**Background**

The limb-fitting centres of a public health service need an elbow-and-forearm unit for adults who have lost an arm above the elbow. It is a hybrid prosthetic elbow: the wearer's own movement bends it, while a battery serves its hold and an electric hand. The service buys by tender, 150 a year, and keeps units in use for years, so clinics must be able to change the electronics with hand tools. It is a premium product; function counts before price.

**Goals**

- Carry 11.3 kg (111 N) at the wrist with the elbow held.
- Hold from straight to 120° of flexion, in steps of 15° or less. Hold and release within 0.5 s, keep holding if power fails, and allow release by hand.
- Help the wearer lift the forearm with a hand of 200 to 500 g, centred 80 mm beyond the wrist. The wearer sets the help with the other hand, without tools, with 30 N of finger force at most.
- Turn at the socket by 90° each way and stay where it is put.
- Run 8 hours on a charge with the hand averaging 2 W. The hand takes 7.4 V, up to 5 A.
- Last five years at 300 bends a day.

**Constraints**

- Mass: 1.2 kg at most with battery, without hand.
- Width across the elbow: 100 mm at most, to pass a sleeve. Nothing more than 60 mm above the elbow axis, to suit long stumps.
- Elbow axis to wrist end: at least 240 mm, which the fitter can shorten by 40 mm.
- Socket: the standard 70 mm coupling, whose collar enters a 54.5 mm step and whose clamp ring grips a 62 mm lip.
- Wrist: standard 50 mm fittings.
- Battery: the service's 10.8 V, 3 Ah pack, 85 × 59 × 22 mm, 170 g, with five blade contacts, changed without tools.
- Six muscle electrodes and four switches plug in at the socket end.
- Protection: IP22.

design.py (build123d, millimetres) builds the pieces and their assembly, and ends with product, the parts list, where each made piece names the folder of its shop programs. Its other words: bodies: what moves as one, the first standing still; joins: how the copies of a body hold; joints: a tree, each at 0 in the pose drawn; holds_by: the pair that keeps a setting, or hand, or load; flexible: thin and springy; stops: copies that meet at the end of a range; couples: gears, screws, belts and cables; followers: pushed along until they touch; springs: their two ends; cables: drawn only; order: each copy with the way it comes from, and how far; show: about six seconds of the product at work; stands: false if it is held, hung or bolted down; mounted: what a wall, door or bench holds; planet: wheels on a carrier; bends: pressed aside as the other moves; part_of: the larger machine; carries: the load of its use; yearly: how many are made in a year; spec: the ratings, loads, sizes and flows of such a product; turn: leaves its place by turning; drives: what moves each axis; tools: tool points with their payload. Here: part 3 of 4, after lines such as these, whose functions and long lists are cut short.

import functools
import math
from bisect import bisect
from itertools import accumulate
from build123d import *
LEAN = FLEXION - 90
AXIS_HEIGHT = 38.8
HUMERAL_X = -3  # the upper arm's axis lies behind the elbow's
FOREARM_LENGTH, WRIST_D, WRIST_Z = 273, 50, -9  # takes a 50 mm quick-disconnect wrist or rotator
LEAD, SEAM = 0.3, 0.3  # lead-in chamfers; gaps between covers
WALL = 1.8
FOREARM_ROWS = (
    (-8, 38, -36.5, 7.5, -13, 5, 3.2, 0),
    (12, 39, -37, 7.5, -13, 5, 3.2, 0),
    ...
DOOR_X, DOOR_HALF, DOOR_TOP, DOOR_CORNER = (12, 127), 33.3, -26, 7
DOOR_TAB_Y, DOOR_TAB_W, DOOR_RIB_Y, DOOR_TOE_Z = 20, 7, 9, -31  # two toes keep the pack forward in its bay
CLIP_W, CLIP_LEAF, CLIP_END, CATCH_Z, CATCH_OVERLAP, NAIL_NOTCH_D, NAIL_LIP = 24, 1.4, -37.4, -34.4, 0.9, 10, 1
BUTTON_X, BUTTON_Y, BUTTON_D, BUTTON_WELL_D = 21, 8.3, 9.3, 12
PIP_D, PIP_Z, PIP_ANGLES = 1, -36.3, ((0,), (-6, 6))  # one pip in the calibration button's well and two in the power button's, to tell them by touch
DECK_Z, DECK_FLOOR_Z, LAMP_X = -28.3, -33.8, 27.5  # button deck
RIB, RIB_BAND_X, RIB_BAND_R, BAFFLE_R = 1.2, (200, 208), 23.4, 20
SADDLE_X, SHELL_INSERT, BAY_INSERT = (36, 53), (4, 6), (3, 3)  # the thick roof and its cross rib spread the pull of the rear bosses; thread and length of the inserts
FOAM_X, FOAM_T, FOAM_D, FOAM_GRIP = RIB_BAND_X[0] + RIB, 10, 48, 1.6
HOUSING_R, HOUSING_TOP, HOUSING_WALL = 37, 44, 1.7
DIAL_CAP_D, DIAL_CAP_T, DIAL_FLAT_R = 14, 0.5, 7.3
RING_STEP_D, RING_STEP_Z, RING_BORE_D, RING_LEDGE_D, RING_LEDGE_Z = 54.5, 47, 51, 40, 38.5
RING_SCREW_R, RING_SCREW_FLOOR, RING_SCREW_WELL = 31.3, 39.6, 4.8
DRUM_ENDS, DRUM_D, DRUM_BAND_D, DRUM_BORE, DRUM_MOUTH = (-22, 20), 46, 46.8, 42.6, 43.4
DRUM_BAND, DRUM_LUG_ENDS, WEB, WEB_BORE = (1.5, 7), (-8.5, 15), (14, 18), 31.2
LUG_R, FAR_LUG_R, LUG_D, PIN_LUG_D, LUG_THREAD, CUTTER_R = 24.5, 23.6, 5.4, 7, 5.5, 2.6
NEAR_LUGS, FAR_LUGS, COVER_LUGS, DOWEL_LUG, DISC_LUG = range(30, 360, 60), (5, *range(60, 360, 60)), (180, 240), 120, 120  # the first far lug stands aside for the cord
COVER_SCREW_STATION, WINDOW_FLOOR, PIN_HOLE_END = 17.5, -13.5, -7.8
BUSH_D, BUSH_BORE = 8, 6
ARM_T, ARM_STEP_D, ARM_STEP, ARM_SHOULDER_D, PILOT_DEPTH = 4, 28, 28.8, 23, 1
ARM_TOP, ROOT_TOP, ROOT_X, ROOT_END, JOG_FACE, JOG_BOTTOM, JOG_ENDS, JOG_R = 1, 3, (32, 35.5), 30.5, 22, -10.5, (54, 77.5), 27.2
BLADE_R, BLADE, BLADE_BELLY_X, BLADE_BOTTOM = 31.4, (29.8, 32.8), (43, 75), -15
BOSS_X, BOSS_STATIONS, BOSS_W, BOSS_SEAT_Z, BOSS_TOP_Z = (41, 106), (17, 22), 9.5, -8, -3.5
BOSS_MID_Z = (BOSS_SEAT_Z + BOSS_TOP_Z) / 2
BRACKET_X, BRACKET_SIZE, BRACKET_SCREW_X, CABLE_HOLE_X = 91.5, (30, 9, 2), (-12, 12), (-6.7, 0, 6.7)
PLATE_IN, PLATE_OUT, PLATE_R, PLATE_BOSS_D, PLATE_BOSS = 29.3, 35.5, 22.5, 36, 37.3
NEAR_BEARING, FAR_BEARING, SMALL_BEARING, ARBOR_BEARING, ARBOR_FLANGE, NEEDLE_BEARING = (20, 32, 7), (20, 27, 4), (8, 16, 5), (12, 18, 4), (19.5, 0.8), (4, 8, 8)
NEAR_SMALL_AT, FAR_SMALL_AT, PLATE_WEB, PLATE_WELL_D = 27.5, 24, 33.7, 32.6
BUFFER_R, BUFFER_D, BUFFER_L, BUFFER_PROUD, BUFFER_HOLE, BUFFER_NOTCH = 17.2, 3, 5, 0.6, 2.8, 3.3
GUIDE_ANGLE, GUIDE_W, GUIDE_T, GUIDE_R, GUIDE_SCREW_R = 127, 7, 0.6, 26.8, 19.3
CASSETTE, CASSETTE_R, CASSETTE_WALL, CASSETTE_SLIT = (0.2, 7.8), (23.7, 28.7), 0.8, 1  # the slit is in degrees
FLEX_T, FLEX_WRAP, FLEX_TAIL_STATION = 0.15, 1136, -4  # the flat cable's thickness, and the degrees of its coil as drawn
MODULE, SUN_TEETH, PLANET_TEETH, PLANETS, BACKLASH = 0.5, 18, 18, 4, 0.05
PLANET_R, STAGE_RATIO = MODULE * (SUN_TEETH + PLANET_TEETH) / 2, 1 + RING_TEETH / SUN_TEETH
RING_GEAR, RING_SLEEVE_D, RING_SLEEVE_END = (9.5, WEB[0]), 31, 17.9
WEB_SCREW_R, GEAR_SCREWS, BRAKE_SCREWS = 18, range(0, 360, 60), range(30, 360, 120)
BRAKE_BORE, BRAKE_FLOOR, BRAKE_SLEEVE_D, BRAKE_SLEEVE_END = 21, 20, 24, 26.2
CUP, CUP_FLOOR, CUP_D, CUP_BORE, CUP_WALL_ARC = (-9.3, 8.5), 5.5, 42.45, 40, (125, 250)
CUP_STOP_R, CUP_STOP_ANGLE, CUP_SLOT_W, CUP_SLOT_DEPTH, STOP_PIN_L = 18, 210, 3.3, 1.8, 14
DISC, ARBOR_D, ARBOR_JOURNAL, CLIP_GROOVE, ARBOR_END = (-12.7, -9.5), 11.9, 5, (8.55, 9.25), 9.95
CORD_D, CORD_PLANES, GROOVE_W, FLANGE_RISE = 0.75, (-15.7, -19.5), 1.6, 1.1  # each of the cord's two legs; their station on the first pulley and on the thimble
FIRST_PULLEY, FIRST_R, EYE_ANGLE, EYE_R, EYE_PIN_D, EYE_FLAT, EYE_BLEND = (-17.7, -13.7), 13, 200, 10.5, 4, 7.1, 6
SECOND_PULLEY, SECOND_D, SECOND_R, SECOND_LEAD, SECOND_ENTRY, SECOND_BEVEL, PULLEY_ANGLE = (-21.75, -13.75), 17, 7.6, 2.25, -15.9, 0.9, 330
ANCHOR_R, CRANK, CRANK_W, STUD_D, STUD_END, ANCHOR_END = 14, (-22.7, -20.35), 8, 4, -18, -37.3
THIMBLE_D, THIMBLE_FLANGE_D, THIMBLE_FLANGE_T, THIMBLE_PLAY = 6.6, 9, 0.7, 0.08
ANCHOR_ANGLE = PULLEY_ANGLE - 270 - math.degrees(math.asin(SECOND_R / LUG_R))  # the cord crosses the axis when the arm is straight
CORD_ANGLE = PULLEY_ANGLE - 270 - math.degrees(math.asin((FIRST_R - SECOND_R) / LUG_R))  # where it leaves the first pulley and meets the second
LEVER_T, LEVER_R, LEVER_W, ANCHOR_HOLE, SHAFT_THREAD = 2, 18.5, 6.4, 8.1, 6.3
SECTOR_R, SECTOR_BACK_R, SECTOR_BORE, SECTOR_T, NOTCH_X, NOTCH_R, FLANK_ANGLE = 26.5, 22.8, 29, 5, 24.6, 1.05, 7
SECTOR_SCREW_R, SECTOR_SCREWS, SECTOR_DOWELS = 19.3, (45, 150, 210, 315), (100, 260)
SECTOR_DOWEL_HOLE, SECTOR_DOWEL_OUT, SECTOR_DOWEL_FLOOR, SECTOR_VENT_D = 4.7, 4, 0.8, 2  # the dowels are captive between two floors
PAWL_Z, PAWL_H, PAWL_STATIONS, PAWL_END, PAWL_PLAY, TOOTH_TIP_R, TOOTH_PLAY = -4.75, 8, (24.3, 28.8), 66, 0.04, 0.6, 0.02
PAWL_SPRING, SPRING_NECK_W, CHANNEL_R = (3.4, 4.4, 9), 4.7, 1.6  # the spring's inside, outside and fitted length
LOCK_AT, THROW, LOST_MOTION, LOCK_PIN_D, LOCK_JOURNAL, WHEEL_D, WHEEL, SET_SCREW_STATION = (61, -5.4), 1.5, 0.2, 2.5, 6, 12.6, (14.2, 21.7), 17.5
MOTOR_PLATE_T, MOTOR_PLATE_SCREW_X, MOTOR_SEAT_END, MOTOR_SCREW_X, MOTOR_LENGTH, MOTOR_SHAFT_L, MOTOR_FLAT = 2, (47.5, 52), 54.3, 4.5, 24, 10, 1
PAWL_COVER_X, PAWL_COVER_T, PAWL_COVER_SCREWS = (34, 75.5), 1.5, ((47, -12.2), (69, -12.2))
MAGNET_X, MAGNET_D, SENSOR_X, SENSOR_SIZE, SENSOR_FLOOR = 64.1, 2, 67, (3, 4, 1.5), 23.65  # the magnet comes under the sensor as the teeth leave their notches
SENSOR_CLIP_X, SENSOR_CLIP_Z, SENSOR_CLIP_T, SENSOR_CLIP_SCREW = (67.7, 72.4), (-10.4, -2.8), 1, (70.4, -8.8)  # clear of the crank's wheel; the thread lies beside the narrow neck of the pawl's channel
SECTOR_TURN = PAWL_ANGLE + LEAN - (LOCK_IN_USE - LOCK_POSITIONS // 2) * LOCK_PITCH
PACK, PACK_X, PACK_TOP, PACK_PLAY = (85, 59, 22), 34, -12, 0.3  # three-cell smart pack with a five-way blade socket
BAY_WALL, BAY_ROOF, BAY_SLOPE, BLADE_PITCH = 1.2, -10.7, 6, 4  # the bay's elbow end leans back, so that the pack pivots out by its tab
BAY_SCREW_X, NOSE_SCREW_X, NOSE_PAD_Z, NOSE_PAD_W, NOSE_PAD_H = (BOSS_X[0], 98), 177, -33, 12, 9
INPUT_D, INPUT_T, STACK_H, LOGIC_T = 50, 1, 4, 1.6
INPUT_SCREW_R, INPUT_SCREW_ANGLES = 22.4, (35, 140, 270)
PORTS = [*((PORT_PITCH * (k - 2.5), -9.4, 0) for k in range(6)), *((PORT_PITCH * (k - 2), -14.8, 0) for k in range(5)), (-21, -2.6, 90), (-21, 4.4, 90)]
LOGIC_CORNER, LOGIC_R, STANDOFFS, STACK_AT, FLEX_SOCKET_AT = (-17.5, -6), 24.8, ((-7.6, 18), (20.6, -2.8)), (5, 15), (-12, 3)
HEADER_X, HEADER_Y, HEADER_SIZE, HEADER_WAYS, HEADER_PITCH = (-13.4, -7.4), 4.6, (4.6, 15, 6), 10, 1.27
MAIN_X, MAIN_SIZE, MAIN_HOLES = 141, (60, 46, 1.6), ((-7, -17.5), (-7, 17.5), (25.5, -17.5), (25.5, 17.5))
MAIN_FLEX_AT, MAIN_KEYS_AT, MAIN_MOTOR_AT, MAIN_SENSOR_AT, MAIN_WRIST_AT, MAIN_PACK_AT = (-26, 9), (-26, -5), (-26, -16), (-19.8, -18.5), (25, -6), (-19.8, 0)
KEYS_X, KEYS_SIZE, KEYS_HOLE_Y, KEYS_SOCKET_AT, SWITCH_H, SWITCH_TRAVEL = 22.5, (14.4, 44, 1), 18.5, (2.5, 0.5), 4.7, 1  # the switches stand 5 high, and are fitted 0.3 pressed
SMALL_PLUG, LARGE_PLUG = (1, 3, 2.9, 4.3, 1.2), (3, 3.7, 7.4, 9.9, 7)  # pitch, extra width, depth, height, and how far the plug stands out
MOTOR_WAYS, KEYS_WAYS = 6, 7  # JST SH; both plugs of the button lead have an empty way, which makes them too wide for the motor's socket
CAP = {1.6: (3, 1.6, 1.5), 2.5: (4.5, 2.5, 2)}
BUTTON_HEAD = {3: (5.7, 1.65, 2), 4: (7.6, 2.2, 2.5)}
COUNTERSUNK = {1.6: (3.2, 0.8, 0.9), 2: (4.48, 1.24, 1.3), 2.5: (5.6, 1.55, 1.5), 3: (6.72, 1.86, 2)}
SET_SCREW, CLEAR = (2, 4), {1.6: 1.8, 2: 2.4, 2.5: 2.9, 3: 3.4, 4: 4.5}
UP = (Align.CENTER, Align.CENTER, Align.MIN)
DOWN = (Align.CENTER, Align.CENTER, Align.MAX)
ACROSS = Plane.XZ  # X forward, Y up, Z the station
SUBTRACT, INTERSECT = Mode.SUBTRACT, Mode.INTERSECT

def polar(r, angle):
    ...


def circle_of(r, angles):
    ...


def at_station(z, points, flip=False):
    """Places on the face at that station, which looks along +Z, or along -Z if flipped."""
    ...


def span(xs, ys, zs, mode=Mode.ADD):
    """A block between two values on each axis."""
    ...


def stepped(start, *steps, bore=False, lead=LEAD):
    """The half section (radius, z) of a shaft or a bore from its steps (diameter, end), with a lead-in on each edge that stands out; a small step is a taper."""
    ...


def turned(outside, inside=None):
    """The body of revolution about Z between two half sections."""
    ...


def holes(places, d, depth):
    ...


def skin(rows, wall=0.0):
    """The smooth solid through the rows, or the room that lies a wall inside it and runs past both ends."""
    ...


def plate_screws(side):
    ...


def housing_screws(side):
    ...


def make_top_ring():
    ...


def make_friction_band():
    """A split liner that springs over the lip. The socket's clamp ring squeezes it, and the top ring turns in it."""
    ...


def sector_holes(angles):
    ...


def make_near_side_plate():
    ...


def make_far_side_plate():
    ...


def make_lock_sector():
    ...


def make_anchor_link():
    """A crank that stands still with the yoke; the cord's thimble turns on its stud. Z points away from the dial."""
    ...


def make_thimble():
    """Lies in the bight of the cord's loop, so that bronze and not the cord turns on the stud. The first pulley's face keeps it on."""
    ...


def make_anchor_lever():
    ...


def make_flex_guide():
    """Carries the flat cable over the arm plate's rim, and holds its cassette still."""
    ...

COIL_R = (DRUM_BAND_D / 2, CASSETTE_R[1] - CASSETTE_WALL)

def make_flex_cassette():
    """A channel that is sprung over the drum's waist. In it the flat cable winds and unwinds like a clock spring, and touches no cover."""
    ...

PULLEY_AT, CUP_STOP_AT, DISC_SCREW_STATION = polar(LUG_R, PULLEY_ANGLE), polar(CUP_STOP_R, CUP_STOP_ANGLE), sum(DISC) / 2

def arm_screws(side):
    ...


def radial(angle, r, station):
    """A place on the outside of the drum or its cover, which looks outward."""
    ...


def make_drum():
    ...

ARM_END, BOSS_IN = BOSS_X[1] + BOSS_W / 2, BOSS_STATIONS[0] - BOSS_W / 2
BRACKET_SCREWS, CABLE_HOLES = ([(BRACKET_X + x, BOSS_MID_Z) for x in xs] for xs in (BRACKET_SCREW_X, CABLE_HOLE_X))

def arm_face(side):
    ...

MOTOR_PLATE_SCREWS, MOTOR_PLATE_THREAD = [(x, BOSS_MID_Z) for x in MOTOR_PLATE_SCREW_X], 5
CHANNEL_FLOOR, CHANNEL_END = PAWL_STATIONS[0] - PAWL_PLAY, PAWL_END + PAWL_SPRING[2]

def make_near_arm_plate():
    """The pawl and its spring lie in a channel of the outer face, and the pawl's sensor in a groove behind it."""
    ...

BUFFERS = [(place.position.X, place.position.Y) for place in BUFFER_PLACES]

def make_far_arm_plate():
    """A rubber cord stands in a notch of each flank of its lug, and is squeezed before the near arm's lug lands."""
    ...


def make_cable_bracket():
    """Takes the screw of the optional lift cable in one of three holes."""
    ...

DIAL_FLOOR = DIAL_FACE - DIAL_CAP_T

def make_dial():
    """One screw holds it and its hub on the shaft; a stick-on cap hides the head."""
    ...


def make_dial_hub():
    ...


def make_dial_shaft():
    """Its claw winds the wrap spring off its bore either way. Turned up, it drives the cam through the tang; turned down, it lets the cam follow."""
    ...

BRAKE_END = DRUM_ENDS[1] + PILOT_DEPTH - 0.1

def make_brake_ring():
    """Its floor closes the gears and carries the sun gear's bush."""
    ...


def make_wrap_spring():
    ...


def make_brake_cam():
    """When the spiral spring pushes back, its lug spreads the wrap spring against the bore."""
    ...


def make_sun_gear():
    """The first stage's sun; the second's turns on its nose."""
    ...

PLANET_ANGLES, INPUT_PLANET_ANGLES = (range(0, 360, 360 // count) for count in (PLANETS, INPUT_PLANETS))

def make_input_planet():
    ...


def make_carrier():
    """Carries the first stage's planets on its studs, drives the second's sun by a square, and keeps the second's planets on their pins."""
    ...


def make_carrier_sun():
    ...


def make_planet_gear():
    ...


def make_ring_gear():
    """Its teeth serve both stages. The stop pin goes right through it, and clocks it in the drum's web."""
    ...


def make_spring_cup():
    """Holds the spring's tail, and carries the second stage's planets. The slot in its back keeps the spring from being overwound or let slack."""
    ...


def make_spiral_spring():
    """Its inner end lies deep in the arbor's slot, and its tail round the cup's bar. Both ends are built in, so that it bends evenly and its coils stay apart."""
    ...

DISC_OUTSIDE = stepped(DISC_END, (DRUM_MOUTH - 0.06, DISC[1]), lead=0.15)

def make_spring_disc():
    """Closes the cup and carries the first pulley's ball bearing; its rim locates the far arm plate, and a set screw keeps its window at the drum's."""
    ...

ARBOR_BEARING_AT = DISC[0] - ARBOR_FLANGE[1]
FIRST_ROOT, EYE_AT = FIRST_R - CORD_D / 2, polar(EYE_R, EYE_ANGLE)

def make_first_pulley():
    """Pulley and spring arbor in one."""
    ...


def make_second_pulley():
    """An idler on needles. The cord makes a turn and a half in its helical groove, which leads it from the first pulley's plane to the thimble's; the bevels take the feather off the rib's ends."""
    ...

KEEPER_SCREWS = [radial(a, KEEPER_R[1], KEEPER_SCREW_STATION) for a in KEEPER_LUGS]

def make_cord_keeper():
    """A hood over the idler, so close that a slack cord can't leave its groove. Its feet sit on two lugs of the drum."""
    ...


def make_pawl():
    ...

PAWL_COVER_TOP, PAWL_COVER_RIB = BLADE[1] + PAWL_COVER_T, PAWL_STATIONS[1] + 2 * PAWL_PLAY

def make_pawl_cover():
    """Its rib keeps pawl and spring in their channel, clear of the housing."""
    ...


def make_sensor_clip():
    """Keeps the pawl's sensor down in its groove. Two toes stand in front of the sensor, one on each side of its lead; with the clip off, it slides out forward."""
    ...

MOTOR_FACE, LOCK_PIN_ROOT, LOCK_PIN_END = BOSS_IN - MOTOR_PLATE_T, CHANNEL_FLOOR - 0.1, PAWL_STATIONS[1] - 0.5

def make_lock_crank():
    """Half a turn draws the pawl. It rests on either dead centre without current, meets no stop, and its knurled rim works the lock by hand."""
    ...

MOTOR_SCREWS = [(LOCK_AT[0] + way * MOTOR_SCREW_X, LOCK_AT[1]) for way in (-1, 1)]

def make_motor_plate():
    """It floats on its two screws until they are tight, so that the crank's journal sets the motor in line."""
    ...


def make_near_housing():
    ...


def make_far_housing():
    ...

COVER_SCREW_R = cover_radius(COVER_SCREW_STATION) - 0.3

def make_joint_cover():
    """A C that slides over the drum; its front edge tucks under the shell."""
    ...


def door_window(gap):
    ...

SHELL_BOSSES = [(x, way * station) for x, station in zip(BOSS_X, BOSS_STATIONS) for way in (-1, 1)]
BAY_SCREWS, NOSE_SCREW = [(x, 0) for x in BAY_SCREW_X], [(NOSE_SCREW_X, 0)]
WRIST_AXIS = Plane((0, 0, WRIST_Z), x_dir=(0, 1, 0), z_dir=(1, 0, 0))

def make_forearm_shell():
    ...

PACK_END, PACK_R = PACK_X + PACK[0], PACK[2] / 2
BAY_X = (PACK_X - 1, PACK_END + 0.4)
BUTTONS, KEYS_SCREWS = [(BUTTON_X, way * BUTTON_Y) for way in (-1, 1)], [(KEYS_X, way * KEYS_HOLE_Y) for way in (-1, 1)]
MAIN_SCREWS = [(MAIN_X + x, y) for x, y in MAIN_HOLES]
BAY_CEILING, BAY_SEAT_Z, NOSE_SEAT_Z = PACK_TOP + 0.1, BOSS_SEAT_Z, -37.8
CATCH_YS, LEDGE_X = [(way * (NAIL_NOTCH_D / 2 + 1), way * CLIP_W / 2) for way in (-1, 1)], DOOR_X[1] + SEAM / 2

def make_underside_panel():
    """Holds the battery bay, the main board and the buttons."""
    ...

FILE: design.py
def make_battery_door():
    """Two tabs tuck in at the elbow end; a U-shaped clip snaps in at the other, and a fingernail draws it back and lifts it by its lip."""
    root, outer, bend_z = BAY_X[1] + BAY_WALL + 0.7, DOOR_X[1] - SEAM, -26
    with BuildPart() as door:
        add(skin(FOREARM_ROWS))
        add(door_window(-SEAM / 2), mode=INTERSECT)
        add(skin(FOREARM_ROWS, WALL), mode=SUBTRACT)
        span((root + CLIP_LEAF, DOOR_X[1]), (-CLIP_W / 2 - 0.5, CLIP_W / 2 + 0.5), (-45, 0), SUBTRACT)
        with BuildSketch(ACROSS):
            for inset, mode in ((0, Mode.ADD), (CLIP_LEAF, SUBTRACT)):
                with Locations(((root + outer) / 2, bend_z)):
                    Circle((outer - root) / 2 - inset, mode=mode)
                    Rectangle(outer - root - 2 * inset, bend_z - CLIP_END, align=(Align.CENTER, Align.MAX), mode=mode)
        extrude(amount=CLIP_W / 2, both=True)
        span((outer, outer + NAIL_LIP), (-3, 3), (CLIP_END, CLIP_END + NAIL_LIP))
        for ys in CATCH_YS:
            with BuildSketch(ACROSS.offset(-sum(ys) / 2)):
                Polygon((outer, CATCH_Z + 0.05), (LEDGE_X + CATCH_OVERLAP, CATCH_Z + 0.05), (LEDGE_X + CATCH_OVERLAP, CATCH_Z + 0.6), (outer, CATCH_Z + 4), align=None)
            extrude(amount=abs(ys[1] - ys[0]) / 2, both=True)
        for way in (-1, 1):
            ys = (way * (DOOR_TAB_Y - DOOR_TAB_W / 2), way * (DOOR_TAB_Y + DOOR_TAB_W / 2))
            span((DOOR_X[0] - 2.2, DOOR_X[0] + 3.5), ys, (-33, -31.8))
            span((DOOR_X[0] + 0.5, DOOR_X[0] + 3.5), ys, (-34.9, -33))
            span((PACK_X + 4, PACK_END - 8), (way * DOOR_RIB_Y, way * (DOOR_RIB_Y + RIB)), (-36.3, PACK_TOP - PACK[2] - PACK_PLAY))  # keeps the pack up on its blades
            span((PACK_X - 2, PACK_X - PACK_PLAY), (way * DOOR_RIB_Y, way * (DOOR_RIB_Y + DOOR_TAB_W)), (-36.3, DOOR_TOE_Z))
        with Locations(*at_station(-37.2, BUTTONS)):
            Cone(BUTTON_WELL_D / 2 + 0.2, BUTTON_D / 2 + 0.4, 2.6, align=UP, mode=SUBTRACT)
        for at, angles in zip(BUTTONS, PIP_ANGLES):
            with Locations(*(Pos(*at, PIP_Z) * Pos(*pip) for pip in circle_of(BUTTON_WELL_D / 2 - 0.15, angles))):
                Sphere(PIP_D / 2)
        holes(at_station(DECK_Z, [(LAMP_X, 0)]), 2.4, 10)
    return door.part


def make_button():
    """Z points outward, from the face that lies on the switch."""
    with BuildPart() as button:
        Cylinder(BUTTON_D / 2 + 0.9, DECK_Z - SWITCH_H - DECK_FLOOR_Z, align=UP)
        Cylinder(BUTTON_D / 2, 2.9, align=UP)
        fillet(button.edges().group_by(Axis.Z)[-1], 0.6)
    return button.part


WRIST_PLUG = (14, 9, 14)


def make_foam_insert():
    """Keeps sawdust from the board while the forearm is cut to length, and holds the wrist plug."""
    with BuildPart() as foam:
        with BuildSketch():
            Circle(FOAM_D / 2)
            RectangleRounded(WRIST_PLUG[0] - FOAM_GRIP, WRIST_PLUG[1] - FOAM_GRIP, 1, mode=SUBTRACT)
        extrude(amount=FOAM_T)
    return foam.part


# ======== Boards

def board(outline, thickness, screws):
    with BuildPart() as bare:
        extrude(outline, thickness)
        holes(at_station(thickness, screws), 2.2, thickness)
    return bare.part


def make_input_board():
    return board(Circle(INPUT_D / 2), INPUT_T, circle_of(INPUT_SCREW_R, INPUT_SCREW_ANGLES))


def make_logic_board():
    with BuildSketch() as outline:
        Circle(LOGIC_R)
        with Locations(LOGIC_CORNER):
            Rectangle(50, 22 - LOGIC_CORNER[1], align=(Align.MIN, Align.MIN), mode=INTERSECT)
    return board(outline.sketch, LOGIC_T, STANDOFFS)


def make_main_board():
    return board(RectangleRounded(*MAIN_SIZE[:2], 3), MAIN_SIZE[2], MAIN_HOLES)


def make_button_board():
    return board(RectangleRounded(*KEYS_SIZE[:2], 2), KEYS_SIZE[2], [(0, way * KEYS_HOLE_Y) for way in (-1, 1)])


# ======== Bought parts

def keyed(head_top, key, depth):
    with BuildSketch(Plane.XY.offset(head_top)) as socket:
        RegularPolygon(key / 2, 6, major_radius=False)
    extrude(socket.sketch, -depth, mode=SUBTRACT)


def shank(d, length):
    return [(0.38 * d, -length), (d / 2, -length + 0.12 * d)]


def make_cap_screw(d, length):
    head, height, key = CAP[d]
    with BuildPart() as screw:
        add(turned([*shank(d, length), (d / 2, 0), (head / 2, 0), (head / 2, 0.9 * height), (0.46 * head, height)]))
        keyed(height, key, 0.55 * height)
    return screw.part


def make_countersunk_screw(d, length):
    head, height, key = COUNTERSUNK[d]
    with BuildPart() as screw:
        add(turned([*shank(d, length), (d / 2, -height), (head / 2, 0)]))
        keyed(0, key, 0.7 * height)
    return screw.part


def make_button_screw(d, length):
    head, height, key = BUTTON_HEAD[d]
    with BuildPart() as screw:
        add(turned([*shank(d, length), (d / 2, 0), (head / 2, 0), (head / 2, 0.15 * height), (0.455 * head, 0.4 * height), (0.21 * head, height)]))
        keyed(height, key, 0.6 * height)
    return screw.part


def make_set_screw():
    with BuildPart() as screw:
        add(turned([*shank(*SET_SCREW), (SET_SCREW[0] / 2, 0)]))
        keyed(0, 0.9, 1.5)
    return screw.part


def make_pan_screw(length):
    with BuildPart() as screw:
        add(turned([*shank(2, length), (1, 0), (2, 0), (2, 0.7), (1.7, 1.3), (1.2, 1.6)]))
        with Locations((0, 0, 1.6)):
            for size in ((2, 0.5), (0.5, 2)):
                Box(*size, 0.9, align=DOWN, mode=SUBTRACT)
    return screw.part


def make_sleeve(bore, d, length, lead=0.0):
    """Washers, bushes, spacers, and coil springs at their fitted length."""
    return turned(stepped(0, (d, length), lead=lead), stepped(0, (bore, length), bore=True, lead=0))


def make_insert(d, length):
    return turned(stepped(-length, (d + 1, 0), lead=0), stepped(-length, (d, 0), lead=0))


def make_pin(d, length):
    return turned(stepped(0, (d, length), lead=d / 10))


def make_bearing(bore, d, width, flange=None):
    """Inner and outer ring."""
    parting = bore + 0.32 * (d - bore)
    outside = stepped(0, *[flange] * bool(flange), (d, width), lead=0.2)
    return make_sleeve(bore, parting, width), turned(outside, stepped(0, (parting + 0.4, width), bore=True, lead=0))


def make_dial_cap():
    return turned(stepped(0, (DIAL_CAP_D, DIAL_CAP_T), lead=0))


def make_e_clip():
    with BuildPart() as clip:
        with BuildSketch():
            Circle(3.5)
            Circle(1.6, mode=SUBTRACT)
            Rectangle(5, 2.7, align=(Align.MIN, Align.CENTER), mode=SUBTRACT)
        extrude(amount=0.6)
    return clip.part


def make_lock_motor():
    """N20 gearmotor with an encoder on its back; its shaft points along +Z."""
    with BuildPart() as motor:
        Box(12, 10, 9, align=DOWN)
        with BuildSketch(Plane.XY.offset(-9)):
            Circle(6)
            Rectangle(12, 10, mode=INTERSECT)
        extrude(amount=9 - MOTOR_LENGTH)
        Cylinder(2, 0.7, align=UP)
        with Locations((0, 0, -MOTOR_LENGTH)):
            Box(12, 10, 2, align=DOWN)
            Cylinder(3.8, 4, align=DOWN)
        holes(at_station(0.7, [(0, 0)]), 3.06, 5)
        holes(at_station(0, [(-MOTOR_SCREW_X, 0), (MOTOR_SCREW_X, 0)]), 1.6, 2.6)
    return motor.part


def make_motor_shaft():
    with BuildPart() as shaft:
        add(turned(stepped(-4.25, (3, MOTOR_SHAFT_L))))
        span((-2, 2), (MOTOR_FLAT, 2), (1, MOTOR_SHAFT_L), SUBTRACT)
    return shaft.part


def make_pawl_sensor():
    with BuildPart() as sensor:
        Box(*SENSOR_SIZE, align=DOWN)
        chamfer(sensor.edges().group_by(Axis.Z)[0].filter_by(Axis.X), 0.6)
    return sensor.part


def blade_places():
    return [BLADE_PITCH * (k - 2) for k in range(5)]


def make_battery():
    """Its contacts face the wrist, and its pull tab lies folded against the other end."""
    with BuildPart() as pack:
        with BuildSketch(Plane.YZ):
            with Locations((0, -PACK_R)):
                SlotOverall(PACK[1], PACK[2])
        extrude(amount=PACK[0])
        fillet(pack.edges().group_by(Axis.X)[0] + pack.edges().group_by(Axis.X)[-1], 1)
        for y in blade_places():
            span((PACK[0] - 5.8, PACK[0]), (y - 0.3, y + 0.3), (-8.2, 0), SUBTRACT)
        span((-0.5, 0), (-7, 7), (-PACK[2] + 0.5, -6))
    return pack.part


def make_battery_socket():
    """Hangs under the main board."""
    with BuildPart() as socket:
        Box(3.4, 23, 9, align=DOWN)
        for y in blade_places():
            span((-7.4, 0), (y - 0.3, y + 0.3), (-8.8, -2.3))
    return socket.part


def plug_width(kind, ways):
    return kind[0] * (ways - 1) + kind[1]


def make_socket(kind, ways):
    """An upright, keyed wire-to-board socket."""
    width, (depth, height) = plug_width(kind, ways), kind[2:4]
    with BuildPart() as socket:
        Box(width, depth, height, align=UP)
        with Locations((0, 0, height)):
            Box(width - 1.2, depth - 1, height - 1.2, align=DOWN, mode=SUBTRACT)
            with Locations((0, -depth / 2)):
                Box(width - 2.8, 2, 1.6, align=DOWN, mode=SUBTRACT)
    return socket.part


def make_plug(kind, ways):
    width, (depth, height, proud) = plug_width(kind, ways), kind[2:]
    with BuildPart() as plug:
        span((0.58 - width / 2, width / 2 - 0.58), (0.5 - depth / 2, depth / 2 - 0.5), (1.2, height))
        span((-width / 2, width / 2), (-depth / 2, depth / 2), (height, height + proud))
        span((1.5 - width / 2, width / 2 - 1.5), (-depth / 2, 0), (height - 1.4, height))
    return plug.part

def make_flex_socket():
    """Eight ways at 0.5 pitch; the cable enters along -Y."""
    with BuildPart() as socket:
        Box(8.6, 4.4, 2, align=UP)
        span((-2.4, 2.4), (-0.5, 2.2), (0.8, 1.2), SUBTRACT)
    return socket.part


def make_header():
    """Takes the pattern-recognition card."""
    width, length, height = HEADER_SIZE
    with BuildPart() as header:
        Box(width, length, height, align=UP)
        with Locations((0, 0, height)):
            Box(1.7, length, 2.4, align=DOWN, mode=SUBTRACT)
            with GridLocations(1, HEADER_PITCH, 1, HEADER_WAYS):
                Box(3, 0.6, 2, align=DOWN, mode=SUBTRACT)
        with GridLocations(width, HEADER_PITCH, 2, HEADER_WAYS):
            Box(0.8, 0.5, height / 3, align=UP, mode=SUBTRACT)  # the slots of the contacts' tails
    return header.part


def make_header_contacts():
    with BuildPart() as contacts:
        span((-0.87, 0.87), (-HEADER_WAYS * HEADER_PITCH / 2, HEADER_WAYS * HEADER_PITCH / 2), (HEADER_SIZE[2] - 2.4, HEADER_SIZE[2] - 2))
        with Locations((0, 0, HEADER_SIZE[2] - 2)):
            with GridLocations(2.1, HEADER_PITCH, 2, HEADER_WAYS):
                Box(0.9, 0.5, 1.85, align=UP)
    return contacts.part


def make_stack_socket():
    with BuildPart() as socket:
        Box(14, 3.4, STACK_H - 1, align=UP)
        span((-6.4, 6.4), (-0.8, 0.8), (0.8, STACK_H), SUBTRACT)
    return socket.part


def make_stack_plug():
    with BuildPart() as plug:
        span((-7, 7), (-1.7, 1.7), (STACK_H - 1, STACK_H))
        span((-6.4, 6.4), (-0.8, 0.8), (1, STACK_H - 1))
    return plug.part


def make_switch():
    """Case and plunger."""
    with BuildPart() as case:
        Box(6, 6, 3.5, align=UP)
        holes(at_station(SWITCH_H, [(0, 0)]), 3.56, 2 + SWITCH_TRAVEL)
    with BuildPart() as plunger:
        with Locations((0, 0, SWITCH_H)):
            Cylinder(1.75, 2, align=DOWN)
    return case.part, plunger.part


def make_wrist_plug():
    with BuildPart() as plug:
        with BuildSketch():
            RectangleRounded(WRIST_PLUG[0], WRIST_PLUG[1], 1)
        extrude(amount=WRIST_PLUG[2])
        with Locations((0, 0, WRIST_PLUG[2])):
            with GridLocations(LARGE_PLUG[0], LARGE_PLUG[0], 3, 2):
                Box(2.4, 2.4, 7, align=DOWN, mode=SUBTRACT)
            with Locations((1.5 * LARGE_PLUG[0], LARGE_PLUG[0] / 2)):
                Box(2, 1, 7, align=DOWN, mode=SUBTRACT)  # the keyway
    return plug.part


# ======== Where the links lie

FOREARM = Pos(Z=AXIS_HEIGHT)
UPPER = FOREARM * Rot(Y=LEAN)
RING = UPPER * Pos(X=HUMERAL_X)
DRUM, YOKE = FOREARM * Location(ACROSS), UPPER * Location(ACROSS)
FLIP = Rot(X=180)
INPUT = RING * Pos(Z=RING_LEDGE_Z)
LOGIC = INPUT * Pos(Z=INPUT_T + STACK_H)
MAIN, KEYS = FOREARM * Pos(MAIN_X, 0, BAY_ROOF), FOREARM * Pos(KEYS_X, 0, DECK_Z)
LOCK = DRUM * Pos(*LOCK_AT)
MOTOR, SECOND, STUD = LOCK * Pos(Z=MOTOR_FACE), DRUM * Pos(*PULLEY_AT), YOKE * Pos(*polar(ANCHOR_R, ANCHOR_ANGLE))
SPRING_SEAT = DRUM * Location((CHANNEL_END, PAWL_Z, sum(PAWL_STATIONS) / 2), (0, -90, 0))  # Z points to the pawl
ON_MAIN = lambda at: MAIN * Location((*at, MAIN_SIZE[2]), (0, 0, 90))
ON_KEYS = KEYS * Location((*KEYS_SOCKET_AT, KEYS_SIZE[2]), (0, 0, 90))

if __name__ == "__main__":
    sunk = {(d, length): make_countersunk_screw(d, length) for d, length in ((1.6, 5), (2, 5), (2, 6), (2, 8), (2.5, 10), (3, 8), (3, 10))}
    ring_screw, motor_screw, set_screw, shell_screw = make_cap_screw(2.5, 6), make_cap_screw(1.6, 4), make_set_screw(), make_button_screw(SHELL_INSERT[0], 10)
    short_screw, board_screw, plate_screw = make_pan_screw(4), make_pan_screw(5), make_pan_screw(6)
    near_inner, near_outer = make_bearing(*NEAR_BEARING)
    far_inner, far_outer = make_bearing(*FAR_BEARING)
    small_inner, small_outer = make_bearing(*SMALL_BEARING)
    arbor_inner, arbor_outer = make_bearing(*ARBOR_BEARING, ARBOR_FLANGE)
    dowel, buffer, washer, standoff = make_pin(3, 8), make_pin(BUFFER_D, BUFFER_L), make_sleeve(3.2, 7, 0.5), make_sleeve(2, 4.4, STACK_H)
    shell_insert, bay_insert, small_insert = make_insert(*SHELL_INSERT), make_insert(*BAY_INSERT), make_insert(2, 4)
    planet, input_planet, bracket, button, port = make_planet_gear(), make_input_planet(), make_cable_bracket(), make_button(), make_socket(SMALL_PLUG, 3)
    switch, plunger = make_switch()
    header, contacts, flex_socket, keys_socket, keys_plug = make_header(), make_header_contacts(), make_flex_socket(), make_socket(SMALL_PLUG, KEYS_WAYS), make_plug(SMALL_PLUG, KEYS_WAYS)
    assembly = Compound(children=[
        RING * Pos(Z=HOUSING_TOP + 0.05) * make_friction_band(),  # Friction band-1
        RING * make_top_ring(),  # Top ring-1
        YOKE * make_near_side_plate(),  # Near side plate-1
        YOKE * make_far_side_plate(),  # Far side plate-1
        *[RING * p * ring_screw for p in at_station(RING_SCREW_FLOOR, plate_screws(-1) + plate_screws(1))],  # Ring screw
        YOKE * Location((0, 0, PLATE_IN - SECTOR_T), (0, 0, SECTOR_TURN)) * make_lock_sector(),  # Lock sector-1
        *[YOKE * p * sunk[2.5, 10] for p in at_station(PLATE_IN - SECTOR_T, sector_holes(SECTOR_SCREWS), flip=True)],  # Sector screw
        *[YOKE * p * dowel for p in at_station(PLATE_IN - SECTOR_DOWEL_OUT, sector_holes(SECTOR_DOWELS))],  # Sector dowel
        YOKE * Pos(Z=PLATE_IN) * near_outer,  # Near bearing outer-1
        DRUM * Pos(Z=PLATE_IN) * near_inner,  # Near bearing inner-1
        YOKE * FLIP * Pos(Z=PLATE_IN) * far_outer,  # Far bearing outer-1
        DRUM * FLIP * Pos(Z=PLATE_IN) * far_inner,  # Far bearing inner-1
        DRUM * Pos(Z=NEAR_SMALL_AT) * small_outer,  # Shaft bearing outer-1
        DRUM * Pos(Z=NEAR_SMALL_AT) * small_inner,  # Shaft bearing inner-1
        DRUM * FLIP * Pos(Z=FAR_SMALL_AT) * small_outer,  # Shaft bearing outer-2
        YOKE * FLIP * Pos(Z=FAR_SMALL_AT) * small_inner,  # Shaft bearing inner-2
        YOKE * FLIP * make_anchor_link(),  # Anchor link-1
        YOKE * FLIP * Pos(Z=PLATE_OUT) * make_anchor_lever(),  # Anchor lever-1
        YOKE * FLIP * Pos(0, -LEVER_R, PLATE_OUT + LEVER_T) * sunk[2, 6],  # Lever screw-1
        YOKE * FLIP * Pos(Z=PLATE_OUT + LEVER_T) * washer,  # Washer-1
        YOKE * FLIP * Pos(Z=PLATE_OUT + LEVER_T + 0.5) * make_button_screw(3, 6),  # Shaft screw-1
        STUD * make_thimble(),  # Thimble-1
        YOKE * Location((0, 0, -PLATE_IN), (0, 0, GUIDE_ANGLE)) * make_flex_guide(),  # Flex guide-1
        YOKE * Pos(*polar(GUIDE_SCREW_R, GUIDE_ANGLE), GUIDE_T - PLATE_IN) * board_screw,  # Guide screw-1
        YOKE * Rot(Z=GUIDE_ANGLE) * make_flex_cassette(),  # Flex cassette-1
        UPPER * make_near_housing(),  # Near housing-1
        UPPER * make_far_housing(),  # Far housing-1
        *[RING * p * sunk[1.6, 5] for side in (-1, 1) for p in at_station(HOUSING_TOP, housing_screws(side))],  # Housing screw
        INPUT * make_input_board(),  # Input board-1
        *[INPUT * Location((x, y, INPUT_T), (0, 0, turn)) * port for x, y, turn in PORTS],  # Input socket
        INPUT * Location((*FLEX_SOCKET_AT, 0), (0, 180, 0)) * flex_socket,  # Flex socket-1
        *[INPUT * p * standoff for p in at_station(INPUT_T, STANDOFFS)],  # Standoff
        INPUT * Pos(*STACK_AT, INPUT_T) * make_stack_socket(),  # Stack socket-1
        INPUT * Pos(*STACK_AT, INPUT_T) * make_stack_plug(),  # Stack plug-1
        LOGIC * make_logic_board(),  # Logic board-1
        *[LOGIC * Pos(x, HEADER_Y, LOGIC_T) * header for x in HEADER_X],  # Header
        *[LOGIC * Pos(x, HEADER_Y, LOGIC_T) * contacts for x in HEADER_X],  # Header contacts
        *[INPUT * p * short_screw for p in at_station(INPUT_T, circle_of(INPUT_SCREW_R, INPUT_SCREW_ANGLES))],  # Input board screw
        *[LOGIC * p * board_screw for p in at_station(LOGIC_T, STANDOFFS)],  # Logic board screw
        DRUM * make_drum(),  # Drum-1
        DRUM * Pos(Z=WEB[1]) * make_sleeve(BUSH_BORE, BUSH_D, BRAKE_FLOOR - WEB[1], 0.2),  # Bush-1
        DRUM * Pos(*polar(LUG_R, DOWEL_LUG), arm_face(1) - 8.1) * dowel,  # Drum dowel-1
        SECOND * Pos(Z=DRUM_LUG_ENDS[0] - 16) * make_pin(NEEDLE_BEARING[0], 16),  # Pulley pin-1
        DRUM * make_near_arm_plate(),  # Near arm plate-1
        DRUM * make_far_arm_plate(),  # Far arm plate-1
        *[DRUM * p * sunk[2, 8] for side in (1, -1) for p in at_station(side * arm_face(side), arm_screws(side), flip=side < 0)],  # Arm screw
        *[DRUM * p * buffer for p in at_station(-ARM_STEP, BUFFERS)],  # Buffer
        *[DRUM * p * bracket for side in (1, -1) for p in at_station(side * BLADE[1], [(BRACKET_X, BOSS_MID_Z)], flip=side < 0)],  # Cable bracket
        *[DRUM * p * sunk[2, 5] for side in (1, -1) for p in at_station(side * (BLADE[1] + BRACKET_SIZE[2]), BRACKET_SCREWS, flip=side < 0)],  # Bracket screw
        DRUM * make_ring_gear(),  # Ring gear-1
        *[DRUM * p * sunk[2, 8] for p in at_station(RING_GEAR[0], circle_of(WEB_SCREW_R, GEAR_SCREWS), flip=True)],  # Gear screw
        DRUM * Pos(*CUP_STOP_AT, BRAKE_END - STOP_PIN_L) * make_pin(3, STOP_PIN_L),  # Stop pin-1
        DRUM * make_sun_gear(),  # Sun gear-1
        *[DRUM * Location(polar(PLANET_R, a), 180 / PLANET_TEETH) * input_planet for a in INPUT_PLANET_ANGLES],  # Input planet
        DRUM * make_carrier(),  # Carrier-1
        DRUM * make_carrier_sun(),  # Carrier sun-1
        *[DRUM * Location(polar(PLANET_R, a), 180 / PLANET_TEETH) * planet for a in PLANET_ANGLES],  # Planet gear
        *[DRUM * p * dowel for p in at_station(CUP_FLOOR, circle_of(PLANET_R, PLANET_ANGLES))],  # Planet pin
        DRUM * make_brake_ring(),  # Brake ring-1
        *[DRUM * p * sunk[2, 6] for p in at_station(BRAKE_END, circle_of(WEB_SCREW_R, BRAKE_SCREWS))],  # Brake screw
        DRUM * make_brake_cam(),  # Brake cam-1
        DRUM * make_wrap_spring(),  # Wrap spring-1
        DRUM * make_dial_shaft(),  # Dial shaft-1
        DRUM * make_dial_hub(),  # Dial hub-1
        DRUM * make_dial(),  # Dial-1
        DRUM * Pos(Z=DIAL_FLOOR) * sunk[3, 10],  # Dial screw-1
        DRUM * Pos(Z=DIAL_FLOOR) * make_dial_cap(),  # Dial cap-1
        DRUM * make_spring_cup(),  # Spring cup-1
        DRUM * make_spiral_spring(),  # Spiral spring-1
        DRUM * make_spring_disc(),  # Spring disc-1
        DRUM * radial(DISC_LUG, DISC_OUTSIDE[1][0] + SET_SCREW[1], DISC_SCREW_STATION) * set_screw,  # Set screw-1
        DRUM * Pos(Z=ARBOR_BEARING_AT) * arbor_outer,  # Arbor bearing outer-1
        DRUM * Pos(Z=ARBOR_BEARING_AT) * arbor_inner,  # Arbor bearing inner-1
        DRUM * Pos(*EYE_AT, FIRST_PULLEY[0]) * make_pin(EYE_PIN_D, FIRST_PULLEY[1] - FIRST_PULLEY[0]),  # Cord pin-1
        DRUM * make_first_pulley(),  # First pulley-1
        DRUM * Pos(Z=CLIP_GROOVE[0] + 0.05) * make_e_clip(),  # E-clip-1
        SECOND * Rot(Z=CORD_ANGLE) * make_second_pulley(),  # Second pulley-1
        SECOND * Pos(Z=SECOND_PULLEY[0]) * make_sleeve(NEEDLE_BEARING[0] + 0.02, *NEEDLE_BEARING[1:], 0.2),  # Needle bearing-1
        DRUM * make_cord_keeper(),  # Cord keeper-1
        *[DRUM * p * sunk[2, 6] for p in KEEPER_SCREWS],  # Keeper screw
        DRUM * make_pawl(),  # Pawl-1
        DRUM * Pos(MAGNET_X, PAWL_Z, PAWL_STATIONS[0] + 0.1) * make_pin(MAGNET_D, MAGNET_D),  # Magnet-1
        DRUM * Pos(SENSOR_X, PAWL_Z, SENSOR_FLOOR) * make_pawl_sensor(),  # Pawl sensor-1
        DRUM * make_sensor_clip(),  # Sensor clip-1
        DRUM * at_station(JOG_FACE - SENSOR_CLIP_T, [SENSOR_CLIP_SCREW], flip=True)[0] * motor_screw,  # Clip screw-1
        SPRING_SEAT * make_sleeve(*PAWL_SPRING),  # Pawl spring-1
        DRUM * make_pawl_cover(),  # Pawl cover-1
        *[DRUM * p * sunk[2, 5] for p in at_station(PAWL_COVER_TOP, PAWL_COVER_SCREWS)],  # Pawl cover screw
        DRUM * Pos(Z=MOTOR_FACE) * make_motor_plate(),  # Motor plate-1
        MOTOR * make_lock_motor(),  # Lock motor-1
        MOTOR * make_motor_shaft(),  # Motor shaft-1
        LOCK * make_lock_crank(),  # Lock crank-1
        LOCK * radial(90, MOTOR_FLAT + SET_SCREW[1], SET_SCREW_STATION) * set_screw,  # Set screw-2
        *[DRUM * p * motor_screw for p in at_station(BOSS_IN, MOTOR_SCREWS)],  # Motor screw
        *[DRUM * p * plate_screw for p in at_station(MOTOR_FACE, MOTOR_PLATE_SCREWS, flip=True)],  # Motor plate screw
        DRUM * make_joint_cover(),  # Joint cover-1
        *[DRUM * radial(a, COVER_SCREW_R, COVER_SCREW_STATION) * sunk[2, 8] for a in COVER_LUGS],  # Cover screw
        FOREARM * make_forearm_shell(),  # Forearm shell-1
        *[FOREARM * p * shell_insert for p in at_station(BOSS_TOP_Z, SHELL_BOSSES, flip=True)],  # Shell insert
        *[FOREARM * p * bay_insert for p in at_station(BOSS_TOP_Z, BAY_SCREWS, flip=True) + at_station(NOSE_PAD_Z, NOSE_SCREW, flip=True)],  # Bay insert
        *[FOREARM * p * shell_screw for p in at_station(BOSS_SEAT_Z, SHELL_BOSSES, flip=True)],  # Shell screw
        FOREARM * make_underside_panel(),  # Underside panel-1
        *[FOREARM * p * sunk[3, 8] for p in at_station(BAY_SEAT_Z, BAY_SCREWS, flip=True) + at_station(NOSE_SEAT_Z, NOSE_SCREW, flip=True)],  # Panel screw
        *[FOREARM * p * small_insert for p in at_station(BAY_ROOF, MAIN_SCREWS) + at_station(DECK_Z, KEYS_SCREWS)],  # Panel insert
        *[FOREARM * p * board_screw for p in at_station(BAY_ROOF + MAIN_SIZE[2], MAIN_SCREWS) + at_station(DECK_Z + KEYS_SIZE[2], KEYS_SCREWS)],  # Board screw
        MAIN * make_main_board(),  # Main board-1
        MAIN * Pos(*MAIN_PACK_AT) * make_battery_socket(),  # Battery socket-1
        ON_MAIN(MAIN_FLEX_AT) * flex_socket,  # Flex socket-2
        ON_MAIN(MAIN_MOTOR_AT) * make_socket(SMALL_PLUG, MOTOR_WAYS),  # Motor socket-1
        ON_MAIN(MAIN_MOTOR_AT) * make_plug(SMALL_PLUG, MOTOR_WAYS),  # Motor plug-1
        ON_MAIN(MAIN_SENSOR_AT) * port,  # Sensor socket-1
        ON_MAIN(MAIN_SENSOR_AT) * make_plug(SMALL_PLUG, 3),  # Sensor plug-1
        ON_MAIN(MAIN_WRIST_AT) * make_socket(LARGE_PLUG, 3),  # Output socket-1
        ON_MAIN(MAIN_WRIST_AT) * make_plug(LARGE_PLUG, 3),  # Output plug-1
        *[p * keys_socket for p in (ON_MAIN(MAIN_KEYS_AT), ON_KEYS)],  # Button socket
        *[p * keys_plug for p in (ON_MAIN(MAIN_KEYS_AT), ON_KEYS)],  # Button plug
        KEYS * make_button_board(),  # Button board-1
        *[FOREARM * p * switch for p in at_station(DECK_Z, BUTTONS, flip=True)],  # Switch
        *[FOREARM * p * plunger for p in at_station(DECK_Z, BUTTONS, flip=True)],  # Switch plunger
        *[FOREARM * p * button for p in at_station(DECK_Z - SWITCH_H, BUTTONS, flip=True)],  # Button
        FOREARM * Pos(LAMP_X, 0, DECK_Z - 8.3) * make_pin(2, 6.3),  # Light pipe-1
        FOREARM * Pos(PACK_X, 0, PACK_TOP) * make_battery(),  # Battery-1
        FOREARM * make_battery_door(),  # Battery door-1
        FOREARM * Location(WRIST_AXIS.offset(FOAM_X)) * make_foam_insert(),  # Foam insert-1
        FOREARM * Location(WRIST_AXIS.offset(FOAM_X - 2)) * make_wrist_plug(),  # Wrist plug-1
    ])


# ======== The product

def spot(frame, *point):
    return [round(v, 3) for v in (frame * Pos(*point)).position]


def heading(frame, *way):
    return [round(v, 4) for v in (Location((0, 0, 0), frame.orientation) * Pos(*way)).position]


def copies(name, count, first=1):
    return [f"{name}-{k}" for k in range(first, first + count)]


def put(names, way, travel=40):
    return {"put": names.split(", ") if isinstance(names, str) else names, "from": way, "travel": travel}


def made(folder, material, finish):
    return {"folder": folder, "material": material, "finish": finish}


def bought(name, grams, material, finish, **more):
    return {"bought": name, "grams": grams, "material": material, "finish": finish, **more}


def thread(male, d, pitch, start, end):
    return {"male": male, "d": d, "pitch": pitch, "from": list(start), "to": list(end)}


def on_axis(name, on, moves, at=(0, 0), **more):
    return {"name": name, "type": "hinge", "on": on, "moves": moves, "at": spot(DRUM, *at, 0), "axis": NEAR, **more}


def lead(d, finish, *points):
    return {"d": d, "finish": finish, "through": [[body, spot(frame, *at), heading(frame, *way)] for body, frame, at, way in points]}


def round_axis(body, frame, r, angles, station, way=1):
    return [(body, frame, (*polar(r, a), station), (*polar(1, a + 90 * way), 0)) for a in angles]


def tangent(a, a_radius, b, b_radius):
    """The angle at which a cord that runs clockwise leaves one circle and meets the next. A circle of negative radius is passed anticlockwise."""
    way = Vector(b) - Vector(a)
    return math.degrees(math.atan2(way.Y, way.X) + math.acos((a_radius - b_radius) / way.length))


def wrapped(body, centre, r, angles, stations):
    """Places on a cord that lies round a centre, from one angle and station to another."""
    steps = math.ceil(abs(angles[1] - angles[0]) / 30)
    between = lambda ends: [ends[0] + (ends[1] - ends[0]) * k / steps for k in range(steps + 1)]
    return [(body, DRUM * Pos(*centre), (*polar(r, a), station), (*polar(1, a - 90), 0)) for a, station in zip(between(angles), between(stations))]


def cord_leg(side):
    """Half of the cord's loop, from the back of the pin to the back of the thimble. side 1 passes both clockwise."""
    pin_r, thimble_r, blend_r = side * (EYE_PIN_D + CORD_D) / 2, side * (THIMBLE_D + CORD_D) / 2, EYE_BLEND + CORD_D / 2
    blend_angle = EYE_ANGLE - math.degrees(math.acos((EYE_FLAT - EYE_BLEND) / (FIRST_ROOT - EYE_BLEND)))
    blend, stud = polar(FIRST_ROOT - EYE_BLEND, blend_angle), polar(ANCHOR_R, ANCHOR_ANGLE - LEAN)
    off_pin, behind_pin = (tangent(EYE_AT, r, blend, blend_r) % 360 for r in (pin_r, 0))
    off_idler, mean = (tangent(PULLEY_AT, SECOND_R, stud, r) % 360 - 720 for r in (thimble_r, 0))
    first, entry, leaving, last = (z + side * CORD_D / 2 for z in (CORD_PLANES[0], SECOND_ENTRY, SECOND_ENTRY + SECOND_LEAD * (off_idler - CORD_ANGLE) / 360, CORD_PLANES[1]))
    return [*wrapped("first pulley", EYE_AT, pin_r, (behind_pin + 90 * side, off_pin), (CORD_PLANES[0], first)),
            *wrapped("first pulley", blend, blend_r, (off_pin, blend_angle), (first, first)),
            *round_axis("forearm", DRUM, FIRST_R, (60, CORD_ANGLE), first, -1),
            *wrapped("forearm", PULLEY_AT, SECOND_R, (CORD_ANGLE, off_idler), (entry, leaving)),
            *wrapped("upper arm", stud, thimble_r, (off_idler, mean - 90 * side), (last, CORD_PLANES[1]))]


def flex_coil():
    """The flat cable in its cassette, from the guide inward to the drum's band."""
    outer, inner, steps = COIL_R[1] - FLEX_T, COIL_R[0] + FLEX_T, FLEX_WRAP // 45
    return [round_axis("upper arm" if k < 0.6 * steps else "forearm", DRUM, outer - (outer - inner) * (k / steps) ** 2, [GUIDE_ANGLE - LEAN - FLEX_WRAP * k / steps], sum(CASSETTE) / 2, -1)[0]
            for k in (0.2, *range(1, steps + 1))]


def in_forearm(*points):
    return [("forearm", FOREARM, p[:3], p[3:]) for p in points]


def service_loop(x, ys, z, r):
    """One upright turn of slack about (x, z), which begins and ends at its bottom."""
    return [(x + polar(r, a)[0], ys[0] + (ys[1] - ys[0]) * k / 4, z + polar(r, a)[1], polar(1, a + 90)[0], 0, polar(1, a + 90)[1]) for k, a in enumerate(range(-90, 271, 90))]


def wrist_coil(k):
    """One of three leads, side by side, in a flat coil behind the foam."""
    x, turn = 188 + 2 * k, [(polar(19 - a / 90, 90 - a), polar(1, -a)) for a in range(45, 451, 45)]
    return [(MAIN_X + MAIN_WRIST_AT[0], MAIN_WRIST_AT[1] - 2 * k, PLUG_TOP[LARGE_PLUG], 0, 0, 1), *((ahead, MAIN_WRIST_AT[1] - 2 * k, 14, 1, 0, 0) for ahead in (172.5, 181)), (x, 1, 15, 0, 1, 0),
            *((x, y, z - 3, 0, *way) for (y, z), way in turn), (x, 8, WRIST_Z, 0, -1, 0), (196, 2 * k, WRIST_Z, 1, 0, 0), (FOAM_X - 2, 2 * k, WRIST_Z, 1, 0, 0)]


NEAR, FAR, ABOVE, BELOW, AHEAD, BEHIND = [0, -1, 0], [0, 1, 0], [0, 0, 1], [0, 0, -1], [1, 0, 0], [-1, 0, 0]
ARMWARD = heading(UPPER, 0, 0, 1)
SATIN, BRIGHT, STEEL, CREAM = "#262628 paint", "aluminium", "stainless steel", "#efe8d2 plastic"
AL6, AL7, STAINLESS, BRONZE, CASE_STEEL, ALLOY_STEEL = "aluminium 6061-T6", "aluminium 7075-T6", "stainless steel 303", "phosphor bronze", "case-hardening steel 16MnCr5", "alloy steel 42CrMo4"
LOCK_MOTOR, LOCK_TURN = "N20 geared DC motor 12 V, 0.75 A stalled, 150:1, 220 rpm, with a magnetic encoder", 180
PLUG_TOP = {kind: BAY_ROOF + MAIN_SIZE[2] + sum(kind[3:]) for kind in (SMALL_PLUG, LARGE_PLUG)}
ONTO_MAIN = lambda at: (MAIN_X + at[0], at[1], PLUG_TOP[SMALL_PLUG], 0, 0, -1)
FLEX_X, FLEX_R, WAIST_R, FLEX_TAIL_ANGLE = FLEX_SOCKET_AT[0] + HUMERAL_X, GUIDE_R + GUIDE_T + FLEX_T, DRUM_D / 2 + 2 * FLEX_T, GUIDE_ANGLE - LEAN - FLEX_WRAP - 8
BUTTON_NAMES = ("calibration", "power")
STAGES = (("dial", "Sun gear-1", "carrier", "input planet", "Input planet", INPUT_PLANET_ANGLES),  # what drives each stage and its sun, what carries its planets, and these
          ("carrier", "Carrier sun-1", "cup", "planet", "Planet gear", PLANET_ANGLES))

product = {
    "name": "Hybrid above-elbow prosthesis",
    "yearly": 150,
    "part_of": "arm prosthesis, whose socket carries the lamination collar and the clamp ring",
    "stands": False,
    "mounted": ["Friction band-1"],  # it hangs by the top ring's lip in the socket's clamp ring, which also squeezes the band
    "pieces": {
        "Friction band": {**made("friction_band", "acetal (POM)", "#b4b6b8 plastic"), "flexible": True},
        "Top ring": made("top_ring", AL7, BRIGHT),

        "Near side plate": made("near_side_plate", AL7, BRIGHT),
        "Far side plate": made("far_side_plate", AL7, BRIGHT),
        "Lock sector": made("lock_sector", ALLOY_STEEL, "blackened steel"),
        "Anchor link": made("anchor_link", "stainless steel 420", STEEL),
        "Thimble": made("thimble", BRONZE, "bronze"),
        "Anchor lever": made("anchor_lever", "stainless steel 420", STEEL),
        "Flex guide": made("flex_guide", "stainless steel 304", STEEL),
        "Flex cassette": {**made("flex_cassette", "PA12", "#d8d6d0 plastic"), "flexible": True},
        "Near housing": made("near_housing", "PA12", SATIN),
        "Far housing": made("far_housing", "PA12", SATIN),
        "Drum": made("drum", AL6, BRIGHT),
        "Near arm plate": made("near_arm_plate", AL7, BRIGHT),
        "Far arm plate": made("far_arm_plate", AL7, BRIGHT),
        "Cable bracket": made("cable_bracket", "stainless steel 304", STEEL),
        "Ring gear": made("ring_gear", ALLOY_STEEL, "steel"),
        "Sun gear": made("sun_gear", ALLOY_STEEL, "steel"),
        "Planet gear": made("planet_gear", BRONZE, "bronze"),
        "Input planet": made("input_planet", BRONZE, "bronze"),
        "Carrier": made("carrier", ALLOY_STEEL, "steel"),
        "Carrier sun": made("carrier_sun", ALLOY_STEEL, "steel"),
        "Brake ring": made("brake_ring", CASE_STEEL, "blackened steel"),
        "Brake cam": made("brake_cam", ALLOY_STEEL, "blackened steel"),
        "Wrap spring": made("wrap_spring", "spring steel", "blackened steel"),
        "Dial shaft": made("dial_shaft", STAINLESS, STEEL),
        "Dial hub": made("dial_hub", AL6, BRIGHT),
        "Dial": made("dial", "PA12", "#1e1e20 paint"),
        "Spring cup": made("spring_cup", AL7, BRIGHT),
        "Spiral spring": made("spiral_spring", "spring steel", "blackened steel"),
        "Spring disc": made("spring_disc", AL6, BRIGHT),
        "First pulley": made("first_pulley", STAINLESS, STEEL),
        "Second pulley": made("second_pulley", BRONZE, "bronze"),
        "Cord keeper": made("cord_keeper", "PA12", "#d8d6d0 plastic"),
        "Pawl": made("pawl", ALLOY_STEEL, "blackened steel"),
        "Pawl cover": made("pawl_cover", AL6, BRIGHT),
        "Sensor clip": made("sensor_clip", "PA12", "#d8d6d0 plastic"),
        "Lock crank": made("lock_crank", "stainless steel 420", STEEL),
        "Motor plate": made("motor_plate", "stainless steel 304", STEEL),
        "Pawl spring": made("pawl_spring", "stainless steel 304", STEEL),
        "Joint cover": made("joint_cover", "PA12", SATIN),
        "Forearm shell": made("forearm_shell", "PA12", SATIN),
        "Underside panel": made("underside_panel", "PA12", SATIN),
        "Battery door": made("battery_door", "PA12", SATIN),
        "Button": made("button", "PA12", "#3a3a3c paint"),
        "Foam insert": made("foam_insert", "foam", "black foam"),
        "Input board": made("input_board", "FR4", "#1d5a3c plastic"),
        "Logic board": made("logic_board", "FR4", "#1d5a3c plastic"),
        "Main board": made("main_board", "FR4", "#1d5a3c plastic"),
        "Button board": made("button_board", "FR4", "#1d5a3c plastic"),
        **{f"Near bearing {ring}": {"bought": "BEARING 6804"} for ring in ("inner", "outer")},
        **{f"Shaft bearing {ring}": {"bought": "BEARING 688"} for ring in ("inner", "outer")},
        **{f"Far bearing {ring}": bought("ball bearing 6704-2RS, 20 x 27 x 4", grams, "steel", "steel") for ring, grams in (("inner", 2), ("outer", 4))},
        "Bush": bought("sintered bronze bush 6 x 8 x 2", 0.3, "bronze", "bronze"),
        **{f"Arbor bearing {ring}": bought("flanged ball bearing F6701-ZZ, 12 x 18 x 4", grams, "steel", "steel") for ring, grams in (("inner", 1.2), ("outer", 2.2))},
        "Needle bearing": bought("drawn cup needle bearing HK0408, 4 x 8 x 8", 1.6, "steel", "steel"),
        "Cord pin": bought("cylindrical roller DIN 5402, 4 x 4", 0.4, "steel", "steel"),
        "Buffer": bought("round rubber cord 3 x 5, NBR 70", 0.04, "rubber NBR", "black rubber"),
        **{name: bought("hardened dowel pin ISO 8734, 3 x 8", 0.44, "steel", "steel") for name in ("Sector dowel", "Drum dowel", "Planet pin")},
        "Stop pin": bought("hardened dowel pin ISO 8734, 3 x 14", 0.77, "steel", "steel"),
        "Pulley pin": bought("hardened dowel pin ISO 8734, 4 x 16", 1.6, "steel", "steel"),
        "E-clip": {"bought": "DIN6799 3.2"},
        "Washer": {"bought": "ISO7089 M3"},
        "Ring screw": {"bought": "ISO4762 M2.5x6"},
        "Motor screw": {"bought": "ISO4762 M1.6x4"},
        "Clip screw": {"bought": "ISO4762 M1.6x4"},
        "Motor plate screw": {"bought": "ISO7045 M2x6"},
        "Set screw": {"bought": "ISO4026 M2x4"},
        "Shaft screw": {"bought": "ISO7380 M3x6"},
        "Shell screw": {"bought": "ISO7380 M4x10"},
        "Sector screw": {"bought": "ISO10642 M2.5x10"},
        "Dial screw": {"bought": "ISO10642 M3x10"},
        "Dial cap": bought("self-adhesive screw cover, 14 mm", 0.1, "PVC", "#2c2c2e plastic"),
        "Panel screw": {"bought": "ISO10642 M3x8"},
        **{name: {"bought": "ISO10642 M2x5"} for name in ("Bracket screw", "Pawl cover screw")},
        **{name: {"bought": "ISO10642 M2x8"} for name in ("Arm screw", "Gear screw", "Cover screw")},
        **{name: {"bought": "ISO10642 M2x6"} for name in ("Lever screw", "Brake screw", "Keeper screw")},
        **{name: {"bought": "ISO7045 M2x5"} for name in ("Guide screw", "Logic board screw", "Board screw")},
        "Input board screw": {"bought": "ISO7045 M2x4"},
        "Housing screw": bought("countersunk socket screw M1.6 x 5, A2", 0.1, "stainless steel", STEEL, threads=[thread(True, 1.6, 0.35, (0, 0, -0.8), (0, 0, -5))]),
        "Shell insert": {"bought": "INSERT M4x6"},
        "Bay insert": {"bought": "INSERT M3x3"},
        "Panel insert": {"bought": "INSERT M2x4"},
        "Standoff": bought("solder-on steel spacer M2 x 4", 0.4, "steel", "steel", threads=[thread(False, 2, 0.4, (0, 0, STACK_H), (0, 0, 0))]),
        "Lock motor": bought(LOCK_MOTOR, 10.5, "steel", "steel", threads=[thread(False, 1.6, 0.35, (way * MOTOR_SCREW_X, 0, 0), (way * MOTOR_SCREW_X, 0, -2.6)) for way in (-1, 1)]),
        "Motor shaft": bought(LOCK_MOTOR, 0.7, "steel", "steel"),
        "Magnet": {"bought": "MAGNET 2x2"},
        "Pawl sensor": bought("linear Hall sensor DRV5055, TO-92, 3.3 V 6 mA", 0.1, "epoxy", "black plastic"),
        "Battery": bought("smart lithium-ion battery pack 10.8 V 3000 mAh, with protection and thermistor", 170, "PC-ABS", "black plastic"),
        "Battery socket": bought("five-way battery blade connector, 7 A", 2, "PBT", "black plastic"),
        **{name: bought("JST SH socket, 3 ways", 0.1, "PA6", CREAM) for name in ("Input socket", "Sensor socket")},
        "Sensor plug": bought("JST SH plug, 3 ways", 0.1, "PA6", "white plastic"),
        **{f"{name} socket": bought(f"JST SH socket, {ways} ways, 1 A", 0.2, "PA6", CREAM) for name, ways in (("Motor", MOTOR_WAYS), ("Button", KEYS_WAYS))},
        **{f"{name} plug": bought(f"JST SH plug, {ways} ways, 1 A", 0.1, "PA6", "white plastic") for name, ways in (("Motor", MOTOR_WAYS), ("Button", KEYS_WAYS))},
        "Output socket": bought("Micro-Fit 3.0 socket, 2 x 3 ways, 7 A", 1, "PA6", "black plastic"),
